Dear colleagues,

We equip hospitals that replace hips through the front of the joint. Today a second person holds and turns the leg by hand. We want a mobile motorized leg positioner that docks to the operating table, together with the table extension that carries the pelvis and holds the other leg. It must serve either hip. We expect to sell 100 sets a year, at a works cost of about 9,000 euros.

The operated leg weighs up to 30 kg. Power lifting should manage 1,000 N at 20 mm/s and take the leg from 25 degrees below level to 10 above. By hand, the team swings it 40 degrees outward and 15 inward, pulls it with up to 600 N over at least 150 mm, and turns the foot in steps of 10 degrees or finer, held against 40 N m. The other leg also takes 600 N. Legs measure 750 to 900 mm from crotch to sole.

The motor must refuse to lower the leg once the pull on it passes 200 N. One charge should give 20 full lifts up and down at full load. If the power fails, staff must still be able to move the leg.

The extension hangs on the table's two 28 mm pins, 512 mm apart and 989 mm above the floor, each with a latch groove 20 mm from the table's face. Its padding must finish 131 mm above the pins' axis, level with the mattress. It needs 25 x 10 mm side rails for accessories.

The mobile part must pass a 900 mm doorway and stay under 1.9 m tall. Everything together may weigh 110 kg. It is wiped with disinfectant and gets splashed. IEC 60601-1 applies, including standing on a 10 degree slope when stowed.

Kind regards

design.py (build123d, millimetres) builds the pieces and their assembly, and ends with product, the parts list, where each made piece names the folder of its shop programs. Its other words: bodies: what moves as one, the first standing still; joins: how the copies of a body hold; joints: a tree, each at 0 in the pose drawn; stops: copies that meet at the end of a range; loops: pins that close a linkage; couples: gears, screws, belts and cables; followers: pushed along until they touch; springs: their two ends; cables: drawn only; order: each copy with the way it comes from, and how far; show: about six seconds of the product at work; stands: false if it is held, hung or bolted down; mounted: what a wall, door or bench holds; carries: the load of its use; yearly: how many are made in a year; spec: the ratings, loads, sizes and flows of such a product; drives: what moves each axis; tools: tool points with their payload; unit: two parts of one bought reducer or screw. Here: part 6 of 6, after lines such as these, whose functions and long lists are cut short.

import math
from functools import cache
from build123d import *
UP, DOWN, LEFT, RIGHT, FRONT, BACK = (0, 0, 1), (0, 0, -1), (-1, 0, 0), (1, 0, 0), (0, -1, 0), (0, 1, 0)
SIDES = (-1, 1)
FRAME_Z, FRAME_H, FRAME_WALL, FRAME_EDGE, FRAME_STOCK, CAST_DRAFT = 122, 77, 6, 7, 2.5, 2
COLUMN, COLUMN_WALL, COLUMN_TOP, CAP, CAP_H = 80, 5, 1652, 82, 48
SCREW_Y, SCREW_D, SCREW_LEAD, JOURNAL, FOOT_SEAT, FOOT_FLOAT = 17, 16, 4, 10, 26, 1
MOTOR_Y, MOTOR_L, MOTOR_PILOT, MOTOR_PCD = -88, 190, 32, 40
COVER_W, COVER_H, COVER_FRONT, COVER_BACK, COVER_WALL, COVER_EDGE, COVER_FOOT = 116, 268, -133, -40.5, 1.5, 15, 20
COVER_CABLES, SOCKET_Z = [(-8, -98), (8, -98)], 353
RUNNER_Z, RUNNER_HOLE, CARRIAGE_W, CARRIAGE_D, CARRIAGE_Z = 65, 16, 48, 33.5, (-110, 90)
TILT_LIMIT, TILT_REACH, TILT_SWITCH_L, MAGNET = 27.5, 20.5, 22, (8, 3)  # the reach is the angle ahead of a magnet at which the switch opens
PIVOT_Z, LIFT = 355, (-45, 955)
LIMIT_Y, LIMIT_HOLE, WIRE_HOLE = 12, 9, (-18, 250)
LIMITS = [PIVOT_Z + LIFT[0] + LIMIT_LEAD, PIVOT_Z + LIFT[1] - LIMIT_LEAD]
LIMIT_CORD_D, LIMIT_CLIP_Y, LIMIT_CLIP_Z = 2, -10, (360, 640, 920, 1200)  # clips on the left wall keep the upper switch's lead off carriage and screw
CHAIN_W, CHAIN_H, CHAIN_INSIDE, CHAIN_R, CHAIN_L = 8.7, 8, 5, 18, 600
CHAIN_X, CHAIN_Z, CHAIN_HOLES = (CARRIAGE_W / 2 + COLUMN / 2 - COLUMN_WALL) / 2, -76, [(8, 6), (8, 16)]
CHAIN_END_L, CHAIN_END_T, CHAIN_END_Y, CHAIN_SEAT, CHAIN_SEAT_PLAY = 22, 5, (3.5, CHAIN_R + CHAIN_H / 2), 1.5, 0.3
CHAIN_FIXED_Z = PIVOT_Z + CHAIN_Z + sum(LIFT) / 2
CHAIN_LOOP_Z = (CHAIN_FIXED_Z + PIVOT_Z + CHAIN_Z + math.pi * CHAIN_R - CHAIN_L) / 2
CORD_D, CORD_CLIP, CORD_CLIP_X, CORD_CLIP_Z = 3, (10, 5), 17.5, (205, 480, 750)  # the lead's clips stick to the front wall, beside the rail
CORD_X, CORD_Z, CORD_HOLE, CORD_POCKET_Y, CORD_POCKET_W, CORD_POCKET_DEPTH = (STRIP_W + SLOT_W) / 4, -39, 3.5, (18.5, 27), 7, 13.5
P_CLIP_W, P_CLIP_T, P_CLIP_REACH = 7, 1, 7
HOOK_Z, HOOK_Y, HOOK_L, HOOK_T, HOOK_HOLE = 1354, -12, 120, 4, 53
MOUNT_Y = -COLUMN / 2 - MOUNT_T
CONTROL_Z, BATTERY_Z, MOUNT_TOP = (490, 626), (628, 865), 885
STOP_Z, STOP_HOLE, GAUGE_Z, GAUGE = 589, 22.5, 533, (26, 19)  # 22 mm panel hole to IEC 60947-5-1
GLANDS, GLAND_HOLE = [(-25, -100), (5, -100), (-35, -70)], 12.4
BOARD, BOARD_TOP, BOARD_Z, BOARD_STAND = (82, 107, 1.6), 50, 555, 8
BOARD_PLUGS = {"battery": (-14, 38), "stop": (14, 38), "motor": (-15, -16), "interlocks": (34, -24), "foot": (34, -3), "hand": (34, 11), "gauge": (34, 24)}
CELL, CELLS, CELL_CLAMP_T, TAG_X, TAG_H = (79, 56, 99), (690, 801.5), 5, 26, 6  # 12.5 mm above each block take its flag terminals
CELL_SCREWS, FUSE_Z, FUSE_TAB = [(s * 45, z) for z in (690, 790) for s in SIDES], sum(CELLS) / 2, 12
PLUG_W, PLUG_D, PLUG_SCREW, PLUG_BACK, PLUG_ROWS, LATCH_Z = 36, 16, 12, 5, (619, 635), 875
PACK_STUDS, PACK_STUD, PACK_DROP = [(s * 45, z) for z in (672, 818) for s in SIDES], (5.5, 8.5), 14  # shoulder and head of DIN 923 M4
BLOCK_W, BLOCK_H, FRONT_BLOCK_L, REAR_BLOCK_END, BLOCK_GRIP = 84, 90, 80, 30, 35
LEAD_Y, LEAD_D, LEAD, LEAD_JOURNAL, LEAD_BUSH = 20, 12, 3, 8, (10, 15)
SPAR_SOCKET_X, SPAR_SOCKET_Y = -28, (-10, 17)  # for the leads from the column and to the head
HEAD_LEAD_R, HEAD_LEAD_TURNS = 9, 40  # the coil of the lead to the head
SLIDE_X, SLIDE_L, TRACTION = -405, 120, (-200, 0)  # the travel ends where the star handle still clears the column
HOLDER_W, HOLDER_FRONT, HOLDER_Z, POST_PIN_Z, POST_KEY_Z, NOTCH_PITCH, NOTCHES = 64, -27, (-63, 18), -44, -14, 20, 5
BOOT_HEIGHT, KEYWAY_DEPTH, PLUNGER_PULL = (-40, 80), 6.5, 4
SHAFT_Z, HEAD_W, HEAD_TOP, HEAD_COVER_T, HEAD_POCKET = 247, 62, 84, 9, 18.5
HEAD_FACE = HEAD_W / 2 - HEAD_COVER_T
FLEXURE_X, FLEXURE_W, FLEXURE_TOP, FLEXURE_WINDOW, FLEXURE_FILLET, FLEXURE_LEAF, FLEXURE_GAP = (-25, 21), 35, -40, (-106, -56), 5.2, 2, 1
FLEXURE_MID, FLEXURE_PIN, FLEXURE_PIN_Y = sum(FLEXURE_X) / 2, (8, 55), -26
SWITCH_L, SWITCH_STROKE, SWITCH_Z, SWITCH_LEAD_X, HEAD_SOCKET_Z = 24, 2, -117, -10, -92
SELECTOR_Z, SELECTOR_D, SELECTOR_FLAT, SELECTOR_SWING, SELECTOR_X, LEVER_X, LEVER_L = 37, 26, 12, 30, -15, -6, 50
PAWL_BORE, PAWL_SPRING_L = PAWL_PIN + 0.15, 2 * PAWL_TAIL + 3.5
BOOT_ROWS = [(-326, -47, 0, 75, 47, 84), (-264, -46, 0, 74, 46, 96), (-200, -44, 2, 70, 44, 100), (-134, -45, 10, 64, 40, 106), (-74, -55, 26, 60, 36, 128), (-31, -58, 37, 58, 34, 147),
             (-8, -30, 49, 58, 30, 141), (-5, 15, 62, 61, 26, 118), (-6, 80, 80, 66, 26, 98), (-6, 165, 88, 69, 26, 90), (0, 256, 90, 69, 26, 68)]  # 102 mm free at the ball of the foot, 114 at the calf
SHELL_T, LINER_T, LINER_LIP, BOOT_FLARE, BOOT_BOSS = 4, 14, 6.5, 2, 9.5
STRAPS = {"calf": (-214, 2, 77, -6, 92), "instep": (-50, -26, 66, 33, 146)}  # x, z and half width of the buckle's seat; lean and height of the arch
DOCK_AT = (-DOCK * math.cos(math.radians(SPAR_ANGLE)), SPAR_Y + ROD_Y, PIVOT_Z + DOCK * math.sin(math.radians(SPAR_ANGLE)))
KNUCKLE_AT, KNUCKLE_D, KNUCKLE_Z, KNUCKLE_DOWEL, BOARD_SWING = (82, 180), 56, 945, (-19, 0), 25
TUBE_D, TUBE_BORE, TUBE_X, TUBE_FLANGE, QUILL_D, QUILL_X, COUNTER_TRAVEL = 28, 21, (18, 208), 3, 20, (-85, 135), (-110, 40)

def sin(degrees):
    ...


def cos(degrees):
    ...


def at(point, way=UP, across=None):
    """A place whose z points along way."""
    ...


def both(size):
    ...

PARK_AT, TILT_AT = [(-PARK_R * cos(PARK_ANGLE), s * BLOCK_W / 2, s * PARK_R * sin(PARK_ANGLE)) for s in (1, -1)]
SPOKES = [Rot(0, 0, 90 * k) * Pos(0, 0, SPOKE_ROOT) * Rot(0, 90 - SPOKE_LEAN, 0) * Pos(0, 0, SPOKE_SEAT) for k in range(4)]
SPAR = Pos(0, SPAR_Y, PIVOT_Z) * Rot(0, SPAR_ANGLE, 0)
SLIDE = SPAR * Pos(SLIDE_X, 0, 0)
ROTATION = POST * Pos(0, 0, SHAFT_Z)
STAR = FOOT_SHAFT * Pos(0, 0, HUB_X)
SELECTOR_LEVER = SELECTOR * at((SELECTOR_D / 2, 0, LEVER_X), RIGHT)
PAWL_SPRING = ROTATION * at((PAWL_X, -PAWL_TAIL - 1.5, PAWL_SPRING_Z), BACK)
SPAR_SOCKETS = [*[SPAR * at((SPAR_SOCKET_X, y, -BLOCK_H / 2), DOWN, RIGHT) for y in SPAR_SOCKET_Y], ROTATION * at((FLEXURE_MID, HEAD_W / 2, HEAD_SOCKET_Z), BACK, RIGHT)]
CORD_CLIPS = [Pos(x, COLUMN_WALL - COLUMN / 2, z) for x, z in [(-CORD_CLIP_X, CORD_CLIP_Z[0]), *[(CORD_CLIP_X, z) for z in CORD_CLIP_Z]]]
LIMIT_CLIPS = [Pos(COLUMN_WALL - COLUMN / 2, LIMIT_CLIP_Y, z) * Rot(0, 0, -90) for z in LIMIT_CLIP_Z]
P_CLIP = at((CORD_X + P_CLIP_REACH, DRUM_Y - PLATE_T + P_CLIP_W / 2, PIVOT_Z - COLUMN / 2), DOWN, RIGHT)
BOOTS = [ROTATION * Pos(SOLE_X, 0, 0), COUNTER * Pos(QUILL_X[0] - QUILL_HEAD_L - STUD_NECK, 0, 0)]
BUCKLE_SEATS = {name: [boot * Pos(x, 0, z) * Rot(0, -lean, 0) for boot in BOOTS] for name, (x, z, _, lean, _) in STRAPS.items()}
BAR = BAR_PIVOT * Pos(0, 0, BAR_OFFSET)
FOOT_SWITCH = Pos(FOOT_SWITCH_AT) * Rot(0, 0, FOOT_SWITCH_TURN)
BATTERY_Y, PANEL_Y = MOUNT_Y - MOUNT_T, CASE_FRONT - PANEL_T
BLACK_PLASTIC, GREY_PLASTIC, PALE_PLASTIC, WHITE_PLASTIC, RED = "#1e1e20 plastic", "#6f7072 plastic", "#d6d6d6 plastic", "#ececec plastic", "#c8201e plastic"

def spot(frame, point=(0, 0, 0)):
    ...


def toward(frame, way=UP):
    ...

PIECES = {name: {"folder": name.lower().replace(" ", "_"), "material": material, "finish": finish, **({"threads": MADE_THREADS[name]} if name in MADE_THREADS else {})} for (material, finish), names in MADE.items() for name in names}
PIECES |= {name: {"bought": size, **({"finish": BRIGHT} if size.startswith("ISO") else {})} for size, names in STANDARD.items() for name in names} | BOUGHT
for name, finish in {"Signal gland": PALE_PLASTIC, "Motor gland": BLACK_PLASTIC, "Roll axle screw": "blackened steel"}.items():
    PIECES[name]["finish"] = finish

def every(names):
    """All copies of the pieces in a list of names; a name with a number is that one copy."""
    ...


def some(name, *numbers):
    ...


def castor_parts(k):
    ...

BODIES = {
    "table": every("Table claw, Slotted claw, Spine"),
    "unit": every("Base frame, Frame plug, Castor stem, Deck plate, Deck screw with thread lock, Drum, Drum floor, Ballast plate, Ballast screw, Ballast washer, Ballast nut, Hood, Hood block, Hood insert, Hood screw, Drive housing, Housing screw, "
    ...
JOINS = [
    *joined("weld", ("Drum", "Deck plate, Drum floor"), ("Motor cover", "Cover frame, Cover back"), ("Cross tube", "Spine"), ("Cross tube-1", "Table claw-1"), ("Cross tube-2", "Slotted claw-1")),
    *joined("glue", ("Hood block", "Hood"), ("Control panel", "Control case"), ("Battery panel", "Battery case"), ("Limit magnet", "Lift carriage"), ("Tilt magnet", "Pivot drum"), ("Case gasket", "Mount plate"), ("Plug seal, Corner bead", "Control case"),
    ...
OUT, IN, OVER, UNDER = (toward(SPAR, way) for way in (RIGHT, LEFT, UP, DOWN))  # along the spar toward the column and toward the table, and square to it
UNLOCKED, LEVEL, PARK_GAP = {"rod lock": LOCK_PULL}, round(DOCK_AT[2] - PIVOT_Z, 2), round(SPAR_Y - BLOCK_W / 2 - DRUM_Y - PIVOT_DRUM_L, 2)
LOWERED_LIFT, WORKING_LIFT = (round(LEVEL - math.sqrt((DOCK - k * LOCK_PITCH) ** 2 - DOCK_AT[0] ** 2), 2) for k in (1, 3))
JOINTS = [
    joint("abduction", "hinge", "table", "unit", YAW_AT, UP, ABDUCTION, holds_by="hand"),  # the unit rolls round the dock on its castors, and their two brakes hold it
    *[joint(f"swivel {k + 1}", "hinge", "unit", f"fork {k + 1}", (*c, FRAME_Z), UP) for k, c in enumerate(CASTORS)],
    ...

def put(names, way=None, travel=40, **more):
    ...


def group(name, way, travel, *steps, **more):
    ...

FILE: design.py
def boot_steps(k, fitting):
    boot, rise = BOOTS[k - 1], (-sin(40), 0, cos(40))
    steps = [put(f"Boot shell-{k}"), put(fitting, toward(boot, RIGHT), 20), put(f"Sole plate-{k}", toward(boot, LEFT), 20),
             put(some("Sole screw", *range(4 * k - 3, 4 * k + 1)), toward(boot, LEFT), 30), put(f"Boot liner-{k}", toward(boot, rise), 200), put(f"Instep flap-{k}", toward(boot, LEFT), 60),
             put(f"Shin flap-{k}", toward(boot), 60)]
    steps += [put(f"Buckle-{n}, Buckle pawl-{n}", FRONT, 20) for n in (k, k + 2)] + [put(some("Buckle screw", k, k + 2), FRONT, 30)]
    steps += [put(f"{name.capitalize()} strap-{k}", in_place="threaded") for name in STRAPS]
    steps += [put(f"Instep {name}-{k}", toward(BUCKLE_SEATS["instep"][k - 1], DOWN), 10) for name in ("shield", "pad")]
    return steps + [put(some("Strap sleeve", k, k + 2), BACK, 15), put(some("Strap screw", k, k + 2), BACK, 20)]


def handwheel_steps(k, way):
    return [put(f"Handwheel-{k}", way, 50), put(f"Handwheel pin-{k}", BACK, 30), put(f"Crank handle-{k}", way, 20)]

# The spar's lead is threaded through the carriage and the chain before they go into the column; the chain's fixed end and the clips are reached through the open slot.
# The column's three leads are laid through the open cover before the motor goes in. The belt slides on together with its two flanged pulleys
COLUMN_STEPS = group(
    "column", FRONT, 700, put("Column"), put("Limit switch", path=[[20, 0, 0], [0, 60, 0]]), put("Limit switch screw", LEFT, 20), put("Column grommet", path=[[0, 20, 0], [18, 0, 0], [0, 70, 0]]),
    *[put(clips, path=[[0, 20, 0], [-s * CORD_CLIP_X, 0, 0], [0, 70, 0]]) for s, clips in zip(SIDES, ("Lead clip-1", some("Lead clip", 2, 3, 4)))],
    put("Limit lead clip", path=[[COLUMN / 2 - COLUMN_WALL, 0, 0], [0, 70, 0]]),
    group("rail", UP, 1500, put("Nut strip"), put("Rail", BACK), put("Rail screw", BACK), put("Buffer-1", BACK), put("Buffer screw-1", BACK),
          group("lift carriage", UP, 1200, put("Lift carriage"), put("Runner block", FRONT), put("Runner screw", BACK, 60), put("Limit magnet", LEFT, 10),
                put("Chain moving end, Energy chain, Chain fixed end", RIGHT, 20), put("Chain carriage screw with thread lock", RIGHT, 20)), put("Buffer-2", BACK), put("Buffer screw-2", BACK)),
    put("Chain wall screw with thread lock", RIGHT, 20),
    put("Lift screw, Lift nut, Safety nut", DOWN, 1600), put("Lift nut screw", DOWN, 160),
    group("drive housing", DOWN, 70, put("Drive housing"), put("Foot bearing outer ring, Foot bearing inner ring", UP, 15)), put("Column screw", DOWN, 80),
    put("Top cap", UP, 70), put("Cap screw", UP, 80), put("Top bearing outer ring, Top bearing inner ring", UP, 50), put("Lift screw locknut", UP), put("Bearing retainer", UP), put("Key plug", UP, 10),
    put("Slot strip", BACK, 20), put("Strip screw", BACK, 15), put("Carriage plate", BACK, 20),
    group("pivot drum", BACK, 20, put("Pivot drum"), put("Pivot axle", FRONT, 100), put("Tilt magnet", BACK, 10)), put("Pivot drum screw", BACK, 90),
    put("Lead P-clip", DOWN, 10), put("P-clip screw with thread lock", DOWN, 15),
    group("motor cover", UP, 20, put("Motor cover"), put("Cover nut", UP, 10), group("cover frame", FRONT, 10, put("Cover frame"), put("Cover frame nut", BACK, 10)), put("Cover back", BACK, 10), put("Grommet", UP, 15)),
    put("Cover screw", DOWN, 60), put("Lift motor, Lift motor shaft", path=[[0, 0, 40], [0, -100, 0]]), put("Motor screw", DOWN, 70), put("Pulley", DOWN, 50), put("Belt", in_place="wound"), put("Pulley washer", DOWN, 20), put("Pulley screw with thread lock", DOWN, 30),
    put("Idler eccentric, Idler roller", DOWN, 45), put("Idler screw with thread lock", DOWN, 50),
    put("Drive lid", DOWN, 10), put("Lid screw", DOWN, 20),
    put("Upper bracket, Lower bracket", RIGHT, 10), put("Bracket screw with thread lock", RIGHT, 55), put("Hook plate", LEFT, 10), put("Hook plate screw", LEFT, 20), put("Hand switch", LEFT, 10))

BASE_STEPS = [
    put("Base frame"), put("Frame plug", UP, 10), *[put(", ".join([f"Castor stem-{k}", *[copy for copies in castor_parts(k).values() for copy in copies]]), DOWN, 30) for k in range(1, 5)], *COLUMN_STEPS, put("Housing screw", DOWN, 70),
    *group("drum", DOWN, 30, put("Drum"), put("Drum floor", DOWN, 20), put("Ballast plate", UP, 100), put("Ballast screw", DOWN, 75), put("Ballast washer", UP, 50),
           put("Ballast nut", UP, 50), put("Deck plate", UP, 10)), put("Deck screw with thread lock", DOWN, 30)]

CLOSING_STEPS = [
    *group("cover front", FRONT, 30, put("Cover front"), put("Foot switch socket", FRONT, 20), put("Socket nut", BACK, 15)), put("Cover front screw", FRONT, 20),
    {"group": "hood", "steps": [put("Hood"), put("Hood block", DOWN, 30), put("Hood insert", DOWN, 15)]}, put("@hood", path=[[0, 0, 90], [0, -380, 0]]), put("Hood screw", DOWN, 20)]

CONTROL_STEPS = [
    put("Mount plate", FRONT, 10), put("Mount screw", FRONT, 20), put("Board spacer", FRONT, 15), put("Control board", FRONT, 15), put("Board screw", FRONT, 15), put("Battery plug", FRONT, 25),
    put("Battery plug screw", FRONT, 30), put("Control spacer", FRONT, 15), put("Case gasket", FRONT, 90), put("Pack stud", FRONT, 15),
    *group("control case", FRONT, 100, put("Control case"), put("Corner bead", in_place="poured"), put("Control panel", FRONT, 10), put("Stop button", FRONT, 50), put("Stop button nut", BACK, 50), put("Charge gauge", FRONT, 30),
           put("Motor gland, Harness gland, Signal gland", DOWN, 15), put("Gland nut", UP, 12)), put("Control case screw", FRONT, 20), put("Plug seal", UP, 15),
    *group("battery pack", None, None, put("Battery plate"), put("Battery socket", FRONT, 25), put("Battery socket screw", FRONT, 30), put("Battery spacer", FRONT, 15), put("Battery", FRONT, 90), put("Cell clamp", FRONT, 30),
           put("Cell clamp screw", FRONT, 80), put("Battery fuse", FRONT, 10), put("Battery fuse screw", FRONT, 20), put("Battery case", FRONT, 90), put("Battery panel", FRONT, 10), put("Battery case screw", FRONT, 20),
           path=[[0, 0, PACK_DROP], [0, -30, 0]]),
    put("Battery washer", FRONT, 10), put("Battery thumb screw", FRONT, 20)]

HEAD_STEPS = group(
    "head", OVER, 20, put("Head housing"), group("flexure", OUT, 60, put("Head flexure"), put("Traction sensor, Traction sensor plunger", OUT, 40)), put("Flexure dowel", BACK, 65), put("Spar socket-3", BACK, 15),
    put("Head flange", UNDER, 10), put("Head screw", UNDER, 35), put("Head bearing outer ring-1, Head bearing inner ring-1", OUT, 60), put("Pawl pin", OUT, 50),
    group("foot shaft", OUT, 150, put("Foot shaft"), put("Ratchet key", UNDER, 10), put("Ratchet wheel", OUT, 50)),
    put("Selector", OUT, 60), put("Pawl-1", OUT), put("Pawl-2", OUT), put("Pawl spring", OUT, 20),
    group("head cover", OUT, 30, put("Head cover"), put("Head bearing outer ring-2, Head bearing inner ring-2", IN, 15)), put("Head cover screw", OUT, 25), put("Trip screw with thread lock", OUT, 15),
    put("Detent sleeve, Detent ball", BACK, 25), put("Selector lever", toward(SELECTOR_LEVER), 45), put("Selector knob", toward(SELECTOR_LEVER), 15), put("Star hub", OUT, 20), put("Star hub pin", BACK, 35),
    *[[put(f"Spoke-{k + 1}", toward(STAR * spoke), 20), put(f"Spoke knob-{k + 1}", toward(STAR * spoke), 20)] for k, spoke in enumerate(SPOKES)])

SPAR_STEPS = group(
    "spar", BACK, 70, put("Spar"), group("traction screw", IN, 850, put("Nut block"), put("Traction screw, Traction nut", IN, 520)),
    group("front block", IN, 30, put("Front block"), put("Rod bush", IN), put("Traction bush-2", OUT, 25)), put("Front block screw", IN, 110),
    group("rod", OUT, 1400, put("Rod"), put("Rod guide", OUT, 90), put("Rod key", FRONT, 20)),
    group("rear block", OUT, 100, put("Rear block"), put("Traction bush-1", IN, 25), put("Pivot bush", FRONT, 50), put("Pivot flange bush", FRONT, 20)), put("Rear block screw", OUT, 100),
    put("Thrust bearing fixed race, Thrust bearing turning race", OUT, 35), put("Tilt switch", FRONT, 30), put("Spar socket-1, Spar socket-2", UNDER, 15), put("Grease plug", OVER, 10), put("Park plunger sleeve, Park plunger", BACK, 95), handwheel_steps(1, OUT),
    put("Clamp screw", OVER), put("Rod lock sleeve, Rod lock pin", UNDER, 45), put("Red knob-1", OVER, 20), put("Red knob-2", UNDER, 20),
    put("Eye bush", IN, 65), put("Eye flange bush", IN, 25), put("Rod eye", IN, 75), put("Rod eye pin", BACK, 30), put("Dock link", LEFT), put("Pitch pin", BACK, 50), put("Dock plug", LEFT), put("Yaw pin", UP, 50),
    group("far cheek", BACK, 20, put("Far cheek"), put(some("Slide pad", 5, 6, 7, 8), FRONT, 10)), put("Nut block screw", BACK, 35),
    group("near cheek", FRONT, 20, put("Near cheek"), put(some("Slide pad", 1, 2, 3, 4), BACK, 10)),
    group("upper bridge", OVER, 20, put("Bridge-1"), put(some("Slide pad", 9, 10, 11, 12), UNDER, 10)), put(some("Bridge screw", 1, 2, 3, 4), OVER, 25),
    group("lower bridge", UNDER, 20, put("Bridge-2"), put(some("Slide pad", 13, 14, 15, 16), OVER, 10)), put(some("Bridge screw", 5, 6, 7, 8), UNDER, 25),
    group("post holder", FRONT, 20, put("Carriage boss"), put("Boss dowel", BACK, 45), put("Post holder", FRONT, 20), put("Boss screw", BACK, 45)), put("Holder screw", FRONT, 110),
    put("Height post", OVER, 190), put("Post key screw", OUT, 25), put("Height plunger sleeve, Height plunger", IN, 25), put("Post cap", UNDER, 10), put("Post cap screw", UNDER, 30),
    put("Post dowel", OVER, 20), put("Post plate", OVER, 15), put("Post plate screw", OVER), HEAD_STEPS, put("Flange screw", OVER, 30))

COUNTER_STEPS = group(
    "counter-traction", RIGHT, 200, put("Post clamp"), put("Extension bar", LEFT, 40), put("Extension pin", BACK, 35), put("Counter post", UP, 100), put("Counter post key screw", FRONT, 20), put("Post clamp lever", RIGHT, 20),
    put("Quill guide", UP, 30), put("Counter pin", FRONT, 45),
    group("quill", RIGHT, 150, put("Quill"), put("Counter screw, Counter nut", RIGHT, 140)), put("Quill key screw", BACK, 20),
    group("spindle tube", RIGHT, 230, put("Spindle tube"), put("Tube bush", RIGHT, 20)), put("Tube set screw", BACK, 15), handwheel_steps(2, RIGHT), put("Quill head", LEFT, 20), put("Rinsing screw", FRONT, 15))

TABLE_STEPS = group(
    "extension set", LEFT, 45, put("Spine"), put("Cross tube-1", FRONT), put("Cross tube-2", BACK), put("Table claw", FRONT), put("Slotted claw", BACK),
    put("Claw index bolt-1", BACK, 20), put("Claw index bolt-2", FRONT, 20), put("Post stub", UP, 10), put("Post stub screw with thread lock", DOWN, 60),
    put("Pelvic plate", UP, 90), put("Pelvic plate screw", UP, 35),
    group("dock block", DOWN, 20, put("Dock block"), put("Dock block dowel", UP, 20), put("Receiver-2", RIGHT, 10), put("Receiver dowel-2", BACK, 45), put("Dock screw", LEFT, 100)), put("Dock block thumb screw", DOWN, 95),
    group("board arm", BACK, 30, put("Board arm"), put("Arm dowel", FRONT, 30)), put("Arm hand screw", FRONT, 80),
    *[[put(some("Side rail spacer", 2 * k - 1, 2 * k), way, 10), put(f"Side rail-{k}", way, 10), put(some("Side rail screw", 2 * k - 1, 2 * k), way, 50)] for k, way in ((1, FRONT), (2, BACK))],
    put("Rail clamp", FRONT, 20), put("Clamp plate", DOWN, 70), put("Rail clamp screw", FRONT, 55), put("Bar pivot", FRONT, 35), put("Pivot clamp index bolt", UP, 20), put("Bar thumb screw", toward(BAR, FRONT), 45),
    group("thigh roll", toward(BAR, RIGHT), 300, put("Roll hub"), put("Roll bar", toward(BAR, LEFT), 30), put("Roll hub pin", FRONT, 30), put("Roll axle", BACK, 10), put("Roll axle screw", FRONT, 60),
          put("Roll O-ring", BACK, 20), put("Roll core", BACK, 180), put("Thigh roll", BACK, 180)), put("Star knob-1", FRONT, 25),
    group("leg board", DOWN, 60, put("Board knuckle"), put("Knuckle dowel", UP, 20), put("Board beam", UP), put("Beam screw", FRONT, 30), put("Beam foot", DOWN, 10), put("Beam block", UP, 50), put("Beam block screw", BACK, 20)),
    put("Knuckle screw", DOWN, 110),
    put("Leg board", UP, 10), put("Leg board screw", UP, 35), COUNTER_STEPS, put("Star knob-2", FRONT, 25),
    put(some("Cushion peg", *range(1, 9)), UP, 15), put("Pelvic cushion", UP, 80), put("Near wedge", UP, 80), put("Far wedge", UP, 80), put("Board cushion", UP, 25),
    group("perineal post", UP, 80, put("Perineal core"), put("Core plug", UP, 15), put("Perineal roll", UP, 260)))

ORDER = [
    *BASE_STEPS, *CONTROL_STEPS, *CLOSING_STEPS, *SPAR_STEPS, put("Pivot index bolt", UNDER, 45), put("Spar plug-1, Spar plug-2", UNDER, 12), put("Spar plug-3", BACK, 12),
    *TABLE_STEPS, put("Index bolt-2", DOWN, 20),
    *group("boot", IN, 35, *boot_steps(1, "Receiver-1"), put("Receiver dowel-1", BACK, 45)), put("Index bolt-1", UNDER, 20),
    *group("counter boot", LEFT, 45, *boot_steps(2, "Boot stud")), put("Index bolt-3", DOWN, 20), put("Quill thumb screw", UP, 20), put("Foot switch, Foot switch pedal", UP, 10), put("Foot switch plug", FRONT, 12)]


def cable(d, finish, *points):
    """A point is (x, y, z) on the unit, or (x, y, z, body)."""
    ways = [Vector(b[:3]) - Vector(a[:3]) for a, b in zip([points[0], *points], [*points[1:], points[-1]])]
    return {"d": d, "finish": finish, "through": [[p[3] if len(p) > 3 else "unit", [round(v, 2) for v in p[:3]], [round(v, 3) for v in way.normalized()]] for p, way in zip(points, ways)]}


def coil(start, end, radius, turns):
    frame = at(start, Vector(end) - Vector(start))
    return [spot(frame, (radius * cos(90 * k), radius * sin(90 * k), math.dist(start, end) * k / 4 / turns)) for k in range(4 * turns + 1)]


def hairpin(start, end, way):
    """Half a circle that bulges toward way, with a short straight before and after it."""
    middle, spoke = (Vector(start) + Vector(end)) / 2, (Vector(start) - Vector(end)) / 2
    bulge = Vector(way) * spoke.length
    return [tuple(p) for p in (middle + spoke - bulge / 2, *[middle + spoke * cos(a) + bulge * sin(a) for a in range(0, 181, 30)], middle - spoke - bulge / 2)]


def plug(name, shift=0):
    """From a plug on the board, straight forward."""
    x, z = BOARD_PLUGS[name]
    return [(x, MOUNT_Y - BOARD_STAND - BOARD[2] - reach, BOARD_Z + z + shift) for reach in (0, 20)]


def through(point, heights, shift=(0, 0)):
    return [(point[0] + shift[0], point[1] + shift[1], z) for z in heights]


def down_to_cover(k, shift=(0, 0)):
    """Out through a gland, and in through a grommet of the motor cover."""
    return through(GLANDS[k], (CONTROL_Z[0] + 12, CONTROL_Z[0] - 26), shift) + through(COVER_CABLES[k], (FRAME_Z + COVER_H + 14, FRAME_Z + COVER_H - 8), shift)


def into_column(shift):
    x, z = WIRE_HOLE[0] + shift[0], WIRE_HOLE[1] + shift[1]
    return [(x + 8, -66, 345), (x, -50, 300), (x, -51, z + 12), (x, -42, z), (x, -34, z)]


TAG_Y, TAGS = BATTERY_Y - CELL[1] + 13.5, [z + CELL[2] / 2 + TAG_H - 1 for z in CELLS]
LEAD_X, WIRE, PALE_CABLE = CELL[0] / 2 + 1.8, "black rubber", "#d8d8d8 plastic"
FUSE_AT = (17, BATTERY_Y - CELL[1] - CELL_CLAMP_T - 5.5, FUSE_Z - FUSE_TAB)
CORD_Y, CORD_TOP = CORD_CLIP[1] / 2 + COLUMN_WALL - COLUMN / 2, CHAIN_FIXED_Z + CHAIN_END_L + 10
# The spar's lead, a chain-rated cable: under the rail's buffer, up through the clips, round the chain, out through the carriage, and in a hanging loop, for the spar's swing, to its plug
SPAR_LEAD = [(-CORD_CLIP_X, -28.5, 245), (-CORD_CLIP_X, -27, 236), (-CORD_CLIP_X, -31.5, 219), *[spot(CORD_CLIPS[0], (0, CORD_CLIP[1] / 2, z)) for z in (5, -5)], (-CORD_CLIP_X, -31, 188),
             *[(-CORD_CLIP_X * cos(a), -27 + 4 * sin(a), 176 - CORD_CLIP_X * sin(a)) for a in range(0, 181, 30)], (CORD_CLIP_X, -31, 188),
             *[spot(clip, (0, CORD_CLIP[1] / 2, z)) for clip in CORD_CLIPS[1:] for z in (-5, 5)],
             *hairpin((CORD_CLIP_X, CORD_Y, CORD_TOP), (CHAIN_X, -CHAIN_R, CORD_TOP), UP), (CHAIN_X, -CHAIN_R, CHAIN_FIXED_Z),
             *hairpin((CHAIN_X, -CHAIN_R, CHAIN_LOOP_Z), (CHAIN_X, CHAIN_R, CHAIN_LOOP_Z), DOWN),
             *[(x, y, PIVOT_Z + z, "lift carriage") for x, y, z in ((CHAIN_X, CHAIN_R, CHAIN_Z), (CHAIN_X, CHAIN_R, CHAIN_Z + CHAIN_END_L), (CHAIN_X, CHAIN_R, CORD_Z - 10), (26.7, 19, CORD_Z - 2.9), (20.1, 21.4, CORD_Z),
                                                                    (14.8, 25, CORD_Z), (CORD_X, CARRIAGE_D - 2.5, CORD_Z), (CORD_X, CARRIAGE_D + 2, CORD_Z))],
             *[(*spot(P_CLIP, (-P_CLIP_REACH, y, CORD_D / 2 + P_CLIP_T)), "lift carriage") for y in (5, P_CLIP_W / 2, -P_CLIP_W / 2, -5)],
             *[(x, y, PIVOT_Z + z, "lift carriage") for x, y, z in ((11, 72, -48), (4, 84, -68))],
             *[(*spot(SPAR_SOCKETS[0], point), "spar") for point in ((42, 46, 78), (20, 28, 84), (4, 7, 68), (0, 0, 44), (0, 0, 32))]]
TILT_LEAD = [(*spot(SPAR, (SPAR_SOCKET_X, y, z)), "spar") for y, z in ((TILT_SWITCH_L - BLOCK_W / 2, TILT_AT[2]), (SPAR_SOCKET_Y[0] - 5, TILT_AT[2]), (SPAR_SOCKET_Y[0], TILT_AT[2] - 7), (SPAR_SOCKET_Y[0], 8 - BLOCK_H / 2))]
SOCKET_LINK = [(*spot(SPAR, (SPAR_SOCKET_X, y + s * side_step, z)), "spar") for s, y in zip((1, -1), SPAR_SOCKET_Y) for side_step, z in ((2, 8 - BLOCK_H / 2), (2, TILT_AT[2] - 6), (7, TILT_AT[2]))[::s]]
SENSOR_LEAD = [(*spot(ROTATION, point), "head") for point in ((HEAD_FACE - SWITCH_STROKE - SWITCH_L, 0, SWITCH_Z), (SWITCH_LEAD_X + 1.5, 0, SWITCH_Z + 1.5), (SWITCH_LEAD_X, 0, FLEXURE_WINDOW[0] - 2),
                                                              (SWITCH_LEAD_X + 2, 4, HEAD_SOCKET_Z - 4), (FLEXURE_MID, 14, HEAD_SOCKET_Z), (FLEXURE_MID, HEAD_W / 2 - 8, HEAD_SOCKET_Z))]
# A coiled lead behind the spar follows the head through traction and boot height
HEAD_LEAD = [*[(*spot(SPAR_SOCKETS[1], point), "spar") for point in ((0, 0, 32), (0, 0, 44), (-12, -24, 58), (-36, -52, 36))],
             *[(*point, "spar") for point in coil(spot(SPAR, (-95, 72, -20)), spot(SPAR, (-200, 72, -8)), HEAD_LEAD_R, HEAD_LEAD_TURNS // 2)[:-1]],
             *[(*point, "boot carriage") for point in coil(spot(SPAR, (-200, 72, -8)), spot(SLIDE, (95, 72, 4)), HEAD_LEAD_R, HEAD_LEAD_TURNS // 2)], (*spot(SLIDE, (40, 68, 50)), "boot carriage"),
             *[(*spot(SPAR_SOCKETS[2], point), "head") for point in ((12, 36, 120), (2, 4, 66), (0, 0, 44), (0, 0, 32))]]
FOOT_LEAD = [(*spot(FOOT_SWITCH, point), "table") for point in ((0, 100, 62), (0, 65, 30))]

# Electrics. One rail: 24 V from two 12 V 2.9 Ah blocks in series, 3.3 A at the most, fused at 15 A in the pack and at 10 A on the board; the stop button breaks it ahead of the bridge.
# Lift motor: each direction needs its relay (K2 raises, K1 lowers) and its transistor (Q101, Q201), so that one welded contact or one shorted transistor moves nothing; 2 x 1.5 mm2.
# The transistors limit the current from the start: 3.3 A up (1000 N) and 2 A down (480 N). At rest the relays brake the motor through 4.7 ohm. The screw locks itself, so there is no brake, and no encoder.
# Each transistor is held off until 60 ms after the opposite command has ended; by then that relay has dropped.
# Raising has a pinch guard: a load that climbs 80 N above what it was a moment before stops the motor until the switch is let go. Lowering stays free.
# Foot switch and hand switch: in parallel, 24 V behind a 0.2 A resettable fuse, 35 mA to a direction's relay coil and controller; three cores each.
# Upper limit switch: in series with the raising command. Lower limit switch, tilt switch and traction sensor: in series with the lowering command, the last two through the spar's lead. Two cores each, to the interlock terminals.
# The traction sensor opens at 120 N on the boot with the spar level, and at 150 N at its steepest, whether the rod is locked or not. That, a pulled plug or a broken lead stops the lowering and leaves lifting free.
# Charge gauge: behind the stop button and the 0.2 A fuse, 10 mA.
CABLES = [
    cable(2.5, WIRE, (-TAG_X, TAG_Y, TAGS[0]), (-LEAD_X + 5, TAG_Y + 6, TAGS[0]), (-LEAD_X, TAG_Y + 14, TAGS[0] - 9), (-LEAD_X, -72, 715), (-LEAD_X, -66, 650), (-35, -60, 636), (-PLUG_W / 2, -58, PLUG_ROWS[1])),
    cable(2.5, RED, (TAG_X, TAG_Y, TAGS[1]), (LEAD_X - 5, TAG_Y + 6, TAGS[1]), (LEAD_X, TAG_Y + 14, TAGS[1] - 9), (LEAD_X, -72, 820), (LEAD_X, -66, 650), (35, -60, 636), (PLUG_W / 2, -58, PLUG_ROWS[1])),
    cable(2.5, WIRE, (TAG_X, TAG_Y, TAGS[0]), (TAG_X + 9, TAG_Y - 3, TAGS[0]), (42.5, -104, 744), (39, -115, 739), (28, *FUSE_AT[1:]), FUSE_AT),
    cable(2.5, WIRE, (-FUSE_AT[0], *FUSE_AT[1:]), (-26, -117, 737), (-31, -117, 765), (-28, -117, 845), (-TAG_X, -109, TAGS[1] + 1), (-TAG_X, TAG_Y, TAGS[1])),
    cable(4, WIRE, *plug("battery"), (-14, -82, 602), (-9, -79, 614), (-4, BATTERY_Y - PLUG_D, PLUG_ROWS[0])),
    cable(4, RED, *plug("stop"), (20, -84, 590), (20, -100, 580), (9, -104, STOP_Z - 5)),
    *[cable(1.5, colour, *plug("gauge", 1.75 * s), (33, -92, 568 + 2 * s), (22, -94, GAUGE_Z + 8 + 2 * s), (10, -96, GAUGE_Z + 2 * s), (4, PANEL_Y + 24, GAUGE_Z + 2 * s)) for s, colour in zip(SIDES, (RED, WIRE))],
    cable(6, PALE_CABLE, *plug("motor"), (-23, -92, 520), *down_to_cover(0), (-6, -94, 345), (-4, MOTOR_Y, FRAME_Z + MOTOR_L)),
    cable(3, PALE_CABLE, *plug("foot"), (26, -88, 532), (6, -96, 514), *down_to_cover(1, (-0.3, -1.9)), (6, -104, 362), (2, -114, SOCKET_Z), (0, COVER_FRONT + 9, SOCKET_Z)),
    cable(LIMIT_CORD_D, PALE_CABLE, *plug("interlocks", -7), (20, -82, 517), (6, -90, 512), *down_to_cover(1, (-2.3, 0.3)), *into_column((-2, 0)), (-28, -20, 262), (-31.5, 4, 280), (-31.5, LIMIT_Y, LIMITS[0] - 16)),
    cable(LIMIT_CORD_D, PALE_CABLE, *plug("interlocks"), (20, -84, 521), (8, -90, 513), *down_to_cover(1, (-0.7, 2.3)), *into_column((0.6, 2)), (-27, -23, 268), (-31.5, -12, 330),
          *[spot(clip, (0, CORD_CLIP[1] / 2, z)) for clip in LIMIT_CLIPS for z in both(CORD_CLIP[0])], (-31.5, LIMIT_Y, LIMITS[1] - 16)),
    cable(CORD_D, PALE_CABLE, *plug("interlocks", 7), (22, -85, 526), (10, -92, 514), *down_to_cover(1, (1.7, 0.8)), *into_column((0.8, -1.5)), *SPAR_LEAD),
    *[cable(2, WIRE, *lead) for lead in (TILT_LEAD, SOCKET_LINK, SENSOR_LEAD)], cable(3, WIRE, *HEAD_LEAD),
    cable(3, "#4a4a4c plastic", *plug("hand"), (22, -84, 560), (-16, -84, 553), (-32, -76, 536), (-35, -71, 514), *through(GLANDS[2], (CONTROL_Z[0] + 10, CONTROL_Z[0] - 24)), (-41, -58, 452), (-46, -36, 466), (-46, -24, 560), (-46, -18, 990),
          *coil((-52, -12, 1019), (-52, -12, 1221), 9, 14), (-55, HOOK_Y, 1262), (-57, HOOK_Y, HOOK_Z - 52)),
    cable(5, "#3a3a3c plastic", (0, COVER_FRONT - 36, SOCKET_Z), (14, -190, 342), (70, -176, 312), (151, -150, 274), (172, -96, 246), (120, -10, 212), (88, 58, 207), (62, 100, 196), (16, 126, 150), (-90, 142, 100),
          (-230, 160, 104), (-313, 150, 147), (-385, 120, 195), (-509, 60, 235), (-806, -50, 243, "table"), (-928, -120, 210, "table"), (-1002, -165, 138, "table"), *FOOT_LEAD),
]

product = {
    "name": "Motorized surgical leg positioner with table extension set",
    "yearly": 100,
    "pieces": PIECES,
    "bodies": BODIES,
    "joins": JOINS,
    "joints": JOINTS,
    "loops": [{"between": ["rod eye", "unit"], "at": list(DOCK_AT), "axis": BACK}],
    "couples": [
        {"follows": "lift screw", "drive": "lift", "ratio": -360 / SCREW_LEAD, "between": ["Lift screw-1", "Lift nut-1"], "unit": True},
        {"follows": "motor", "drive": "lift screw", "between": ["Pulley-2", "Pulley-1"], "belt": "Belt-1"},
        {"follows": "traction wheel", "drive": "traction", "ratio": -360 / LEAD, "between": ["Traction screw-1", "Traction nut-1"], "unit": True},
        {"follows": "counter wheel", "drive": "counter-traction", "ratio": -360 / LEAD, "between": ["Counter screw-1", "Counter nut-1"], "unit": True}],
    "followers": [{"joint": "near pawl", "between": ["Pawl-1", "Selector-1"], "toward": -1}, {"joint": "far pawl", "between": ["Pawl-2", "Selector-1"], "toward": -1},
                  {"joint": "detent", "between": ["Detent ball-1", "Selector-1"], "toward": -1}],
    "springs": [{"copy": "Pawl spring-1", "from": ["near pawl", spot(PAWL_SPRING)], "to": ["far pawl", spot(PAWL_SPRING, (0, 0, PAWL_SPRING_L))]}],
    "stops": [
        *[{"joint": "lift", "at": end, "between": [f"Runner block-{k + 1}", f"Buffer-{k + 1}"]} for k, end in enumerate(LIFT)],
        *[{"joint": "traction", "at": end, "between": ["Far cheek-1", "Spar-1"]} for end in TRACTION],
        {"joint": "park plunger", "at": PARK_GAP, "between": ["Park plunger-1", "Pivot drum-1"]}, *[{"joint": "board swing", "at": end, "between": ["Knuckle dowel-1", "Board arm-1"]} for end in (0, BOARD_SWING)],
        {"joint": "perineal post", "at": 0, "between": ["Perineal core-1", "Pelvic plate-1"]}, {"joint": "leg length", "at": 0, "between": ["Extension bar-1", "Board beam-1"]},
        *[{"joint": "boot height", "at": end, "between": ["Height post-1", "Post key screw-1"]} for end in BOOT_HEIGHT],
        *[{"joint": "counter-traction", "at": end, "between": ["Quill-1", "Quill key screw-1"]} for end in COUNTER_TRAVEL],
        *[{"joint": "selector", "at": end, "between": ["Selector lever-1", "Head housing-1"]} for end in (0, 2 * SELECTOR_SWING)]],
    "drives": [{"joint": "lift", "by": ["Lift motor-1", "Lift motor shaft-1"], "rated": 1000, "peak": 1000, "speed": 20}],
    "tools": [{"on": "Boot shell-1", "at": spot(BOOTS[0]), "payload_kg": 30}],
    "cables": CABLES,
    "order": ORDER,
    "show": [{"move": {"traction": TRACTION[0] / 2, "height plunger": PLUNGER_PULL, **UNLOCKED}, "seconds": 0.5}, {"move": {"lift": WORKING_LIFT, "boot height": 3 * NOTCH_PITCH}, "seconds": 1.3},
             {"move": {"rod lock": 0, "height plunger": 0, "selector": SELECTOR_SWING}, "seconds": 0.2},
             {"move": {"traction": TRACTION[0] / 4, "counter-traction": COUNTER_TRAVEL[1] / 2, "foot rotation": 90}, "seconds": 1.2},
             {"move": {"traction": 3 * TRACTION[0] / 4, **UNLOCKED}, "seconds": 0.6}, {"move": {"lift": LOWERED_LIFT}, "seconds": 1.1}, {"move": {"rod lock": 0, "abduction": -20}, "seconds": 0.8}],
    "carries": [{"on": ["Boot shell-1"], "newtons": 300}, {"on": ["Boot shell-2"], "newtons": 180}, {"on": ["Pelvic cushion-1"], "newtons": 800}, {"on": ["Thigh roll-1"], "newtons": 300}],
    # Only the extension set hangs on the table; the unit stands on its own castors
    "stands": False,
    "mounted": every("Table claw, Slotted claw"),
    "spec": {"grams": 88000, "volts": 24, "watts": 150,
             "loads": [{"on": "Boot shell-1", "newtons": 600, "way": IN, "at": spot(BOOTS[0])}, {"on": "Boot shell-2", "newtons": 600, "way": list(LEFT), "at": spot(BOOTS[1])},
                       {"on": "Boot shell-1", "newtons": 300, "way": list(DOWN), "at": spot(BOOTS[0], (BOOT_ROWS[3][0], 0, BOOT_ROWS[3][1] + SHELL_T))},
                       {"joint": "foot rotation", "newton_metres": 40}]},
}
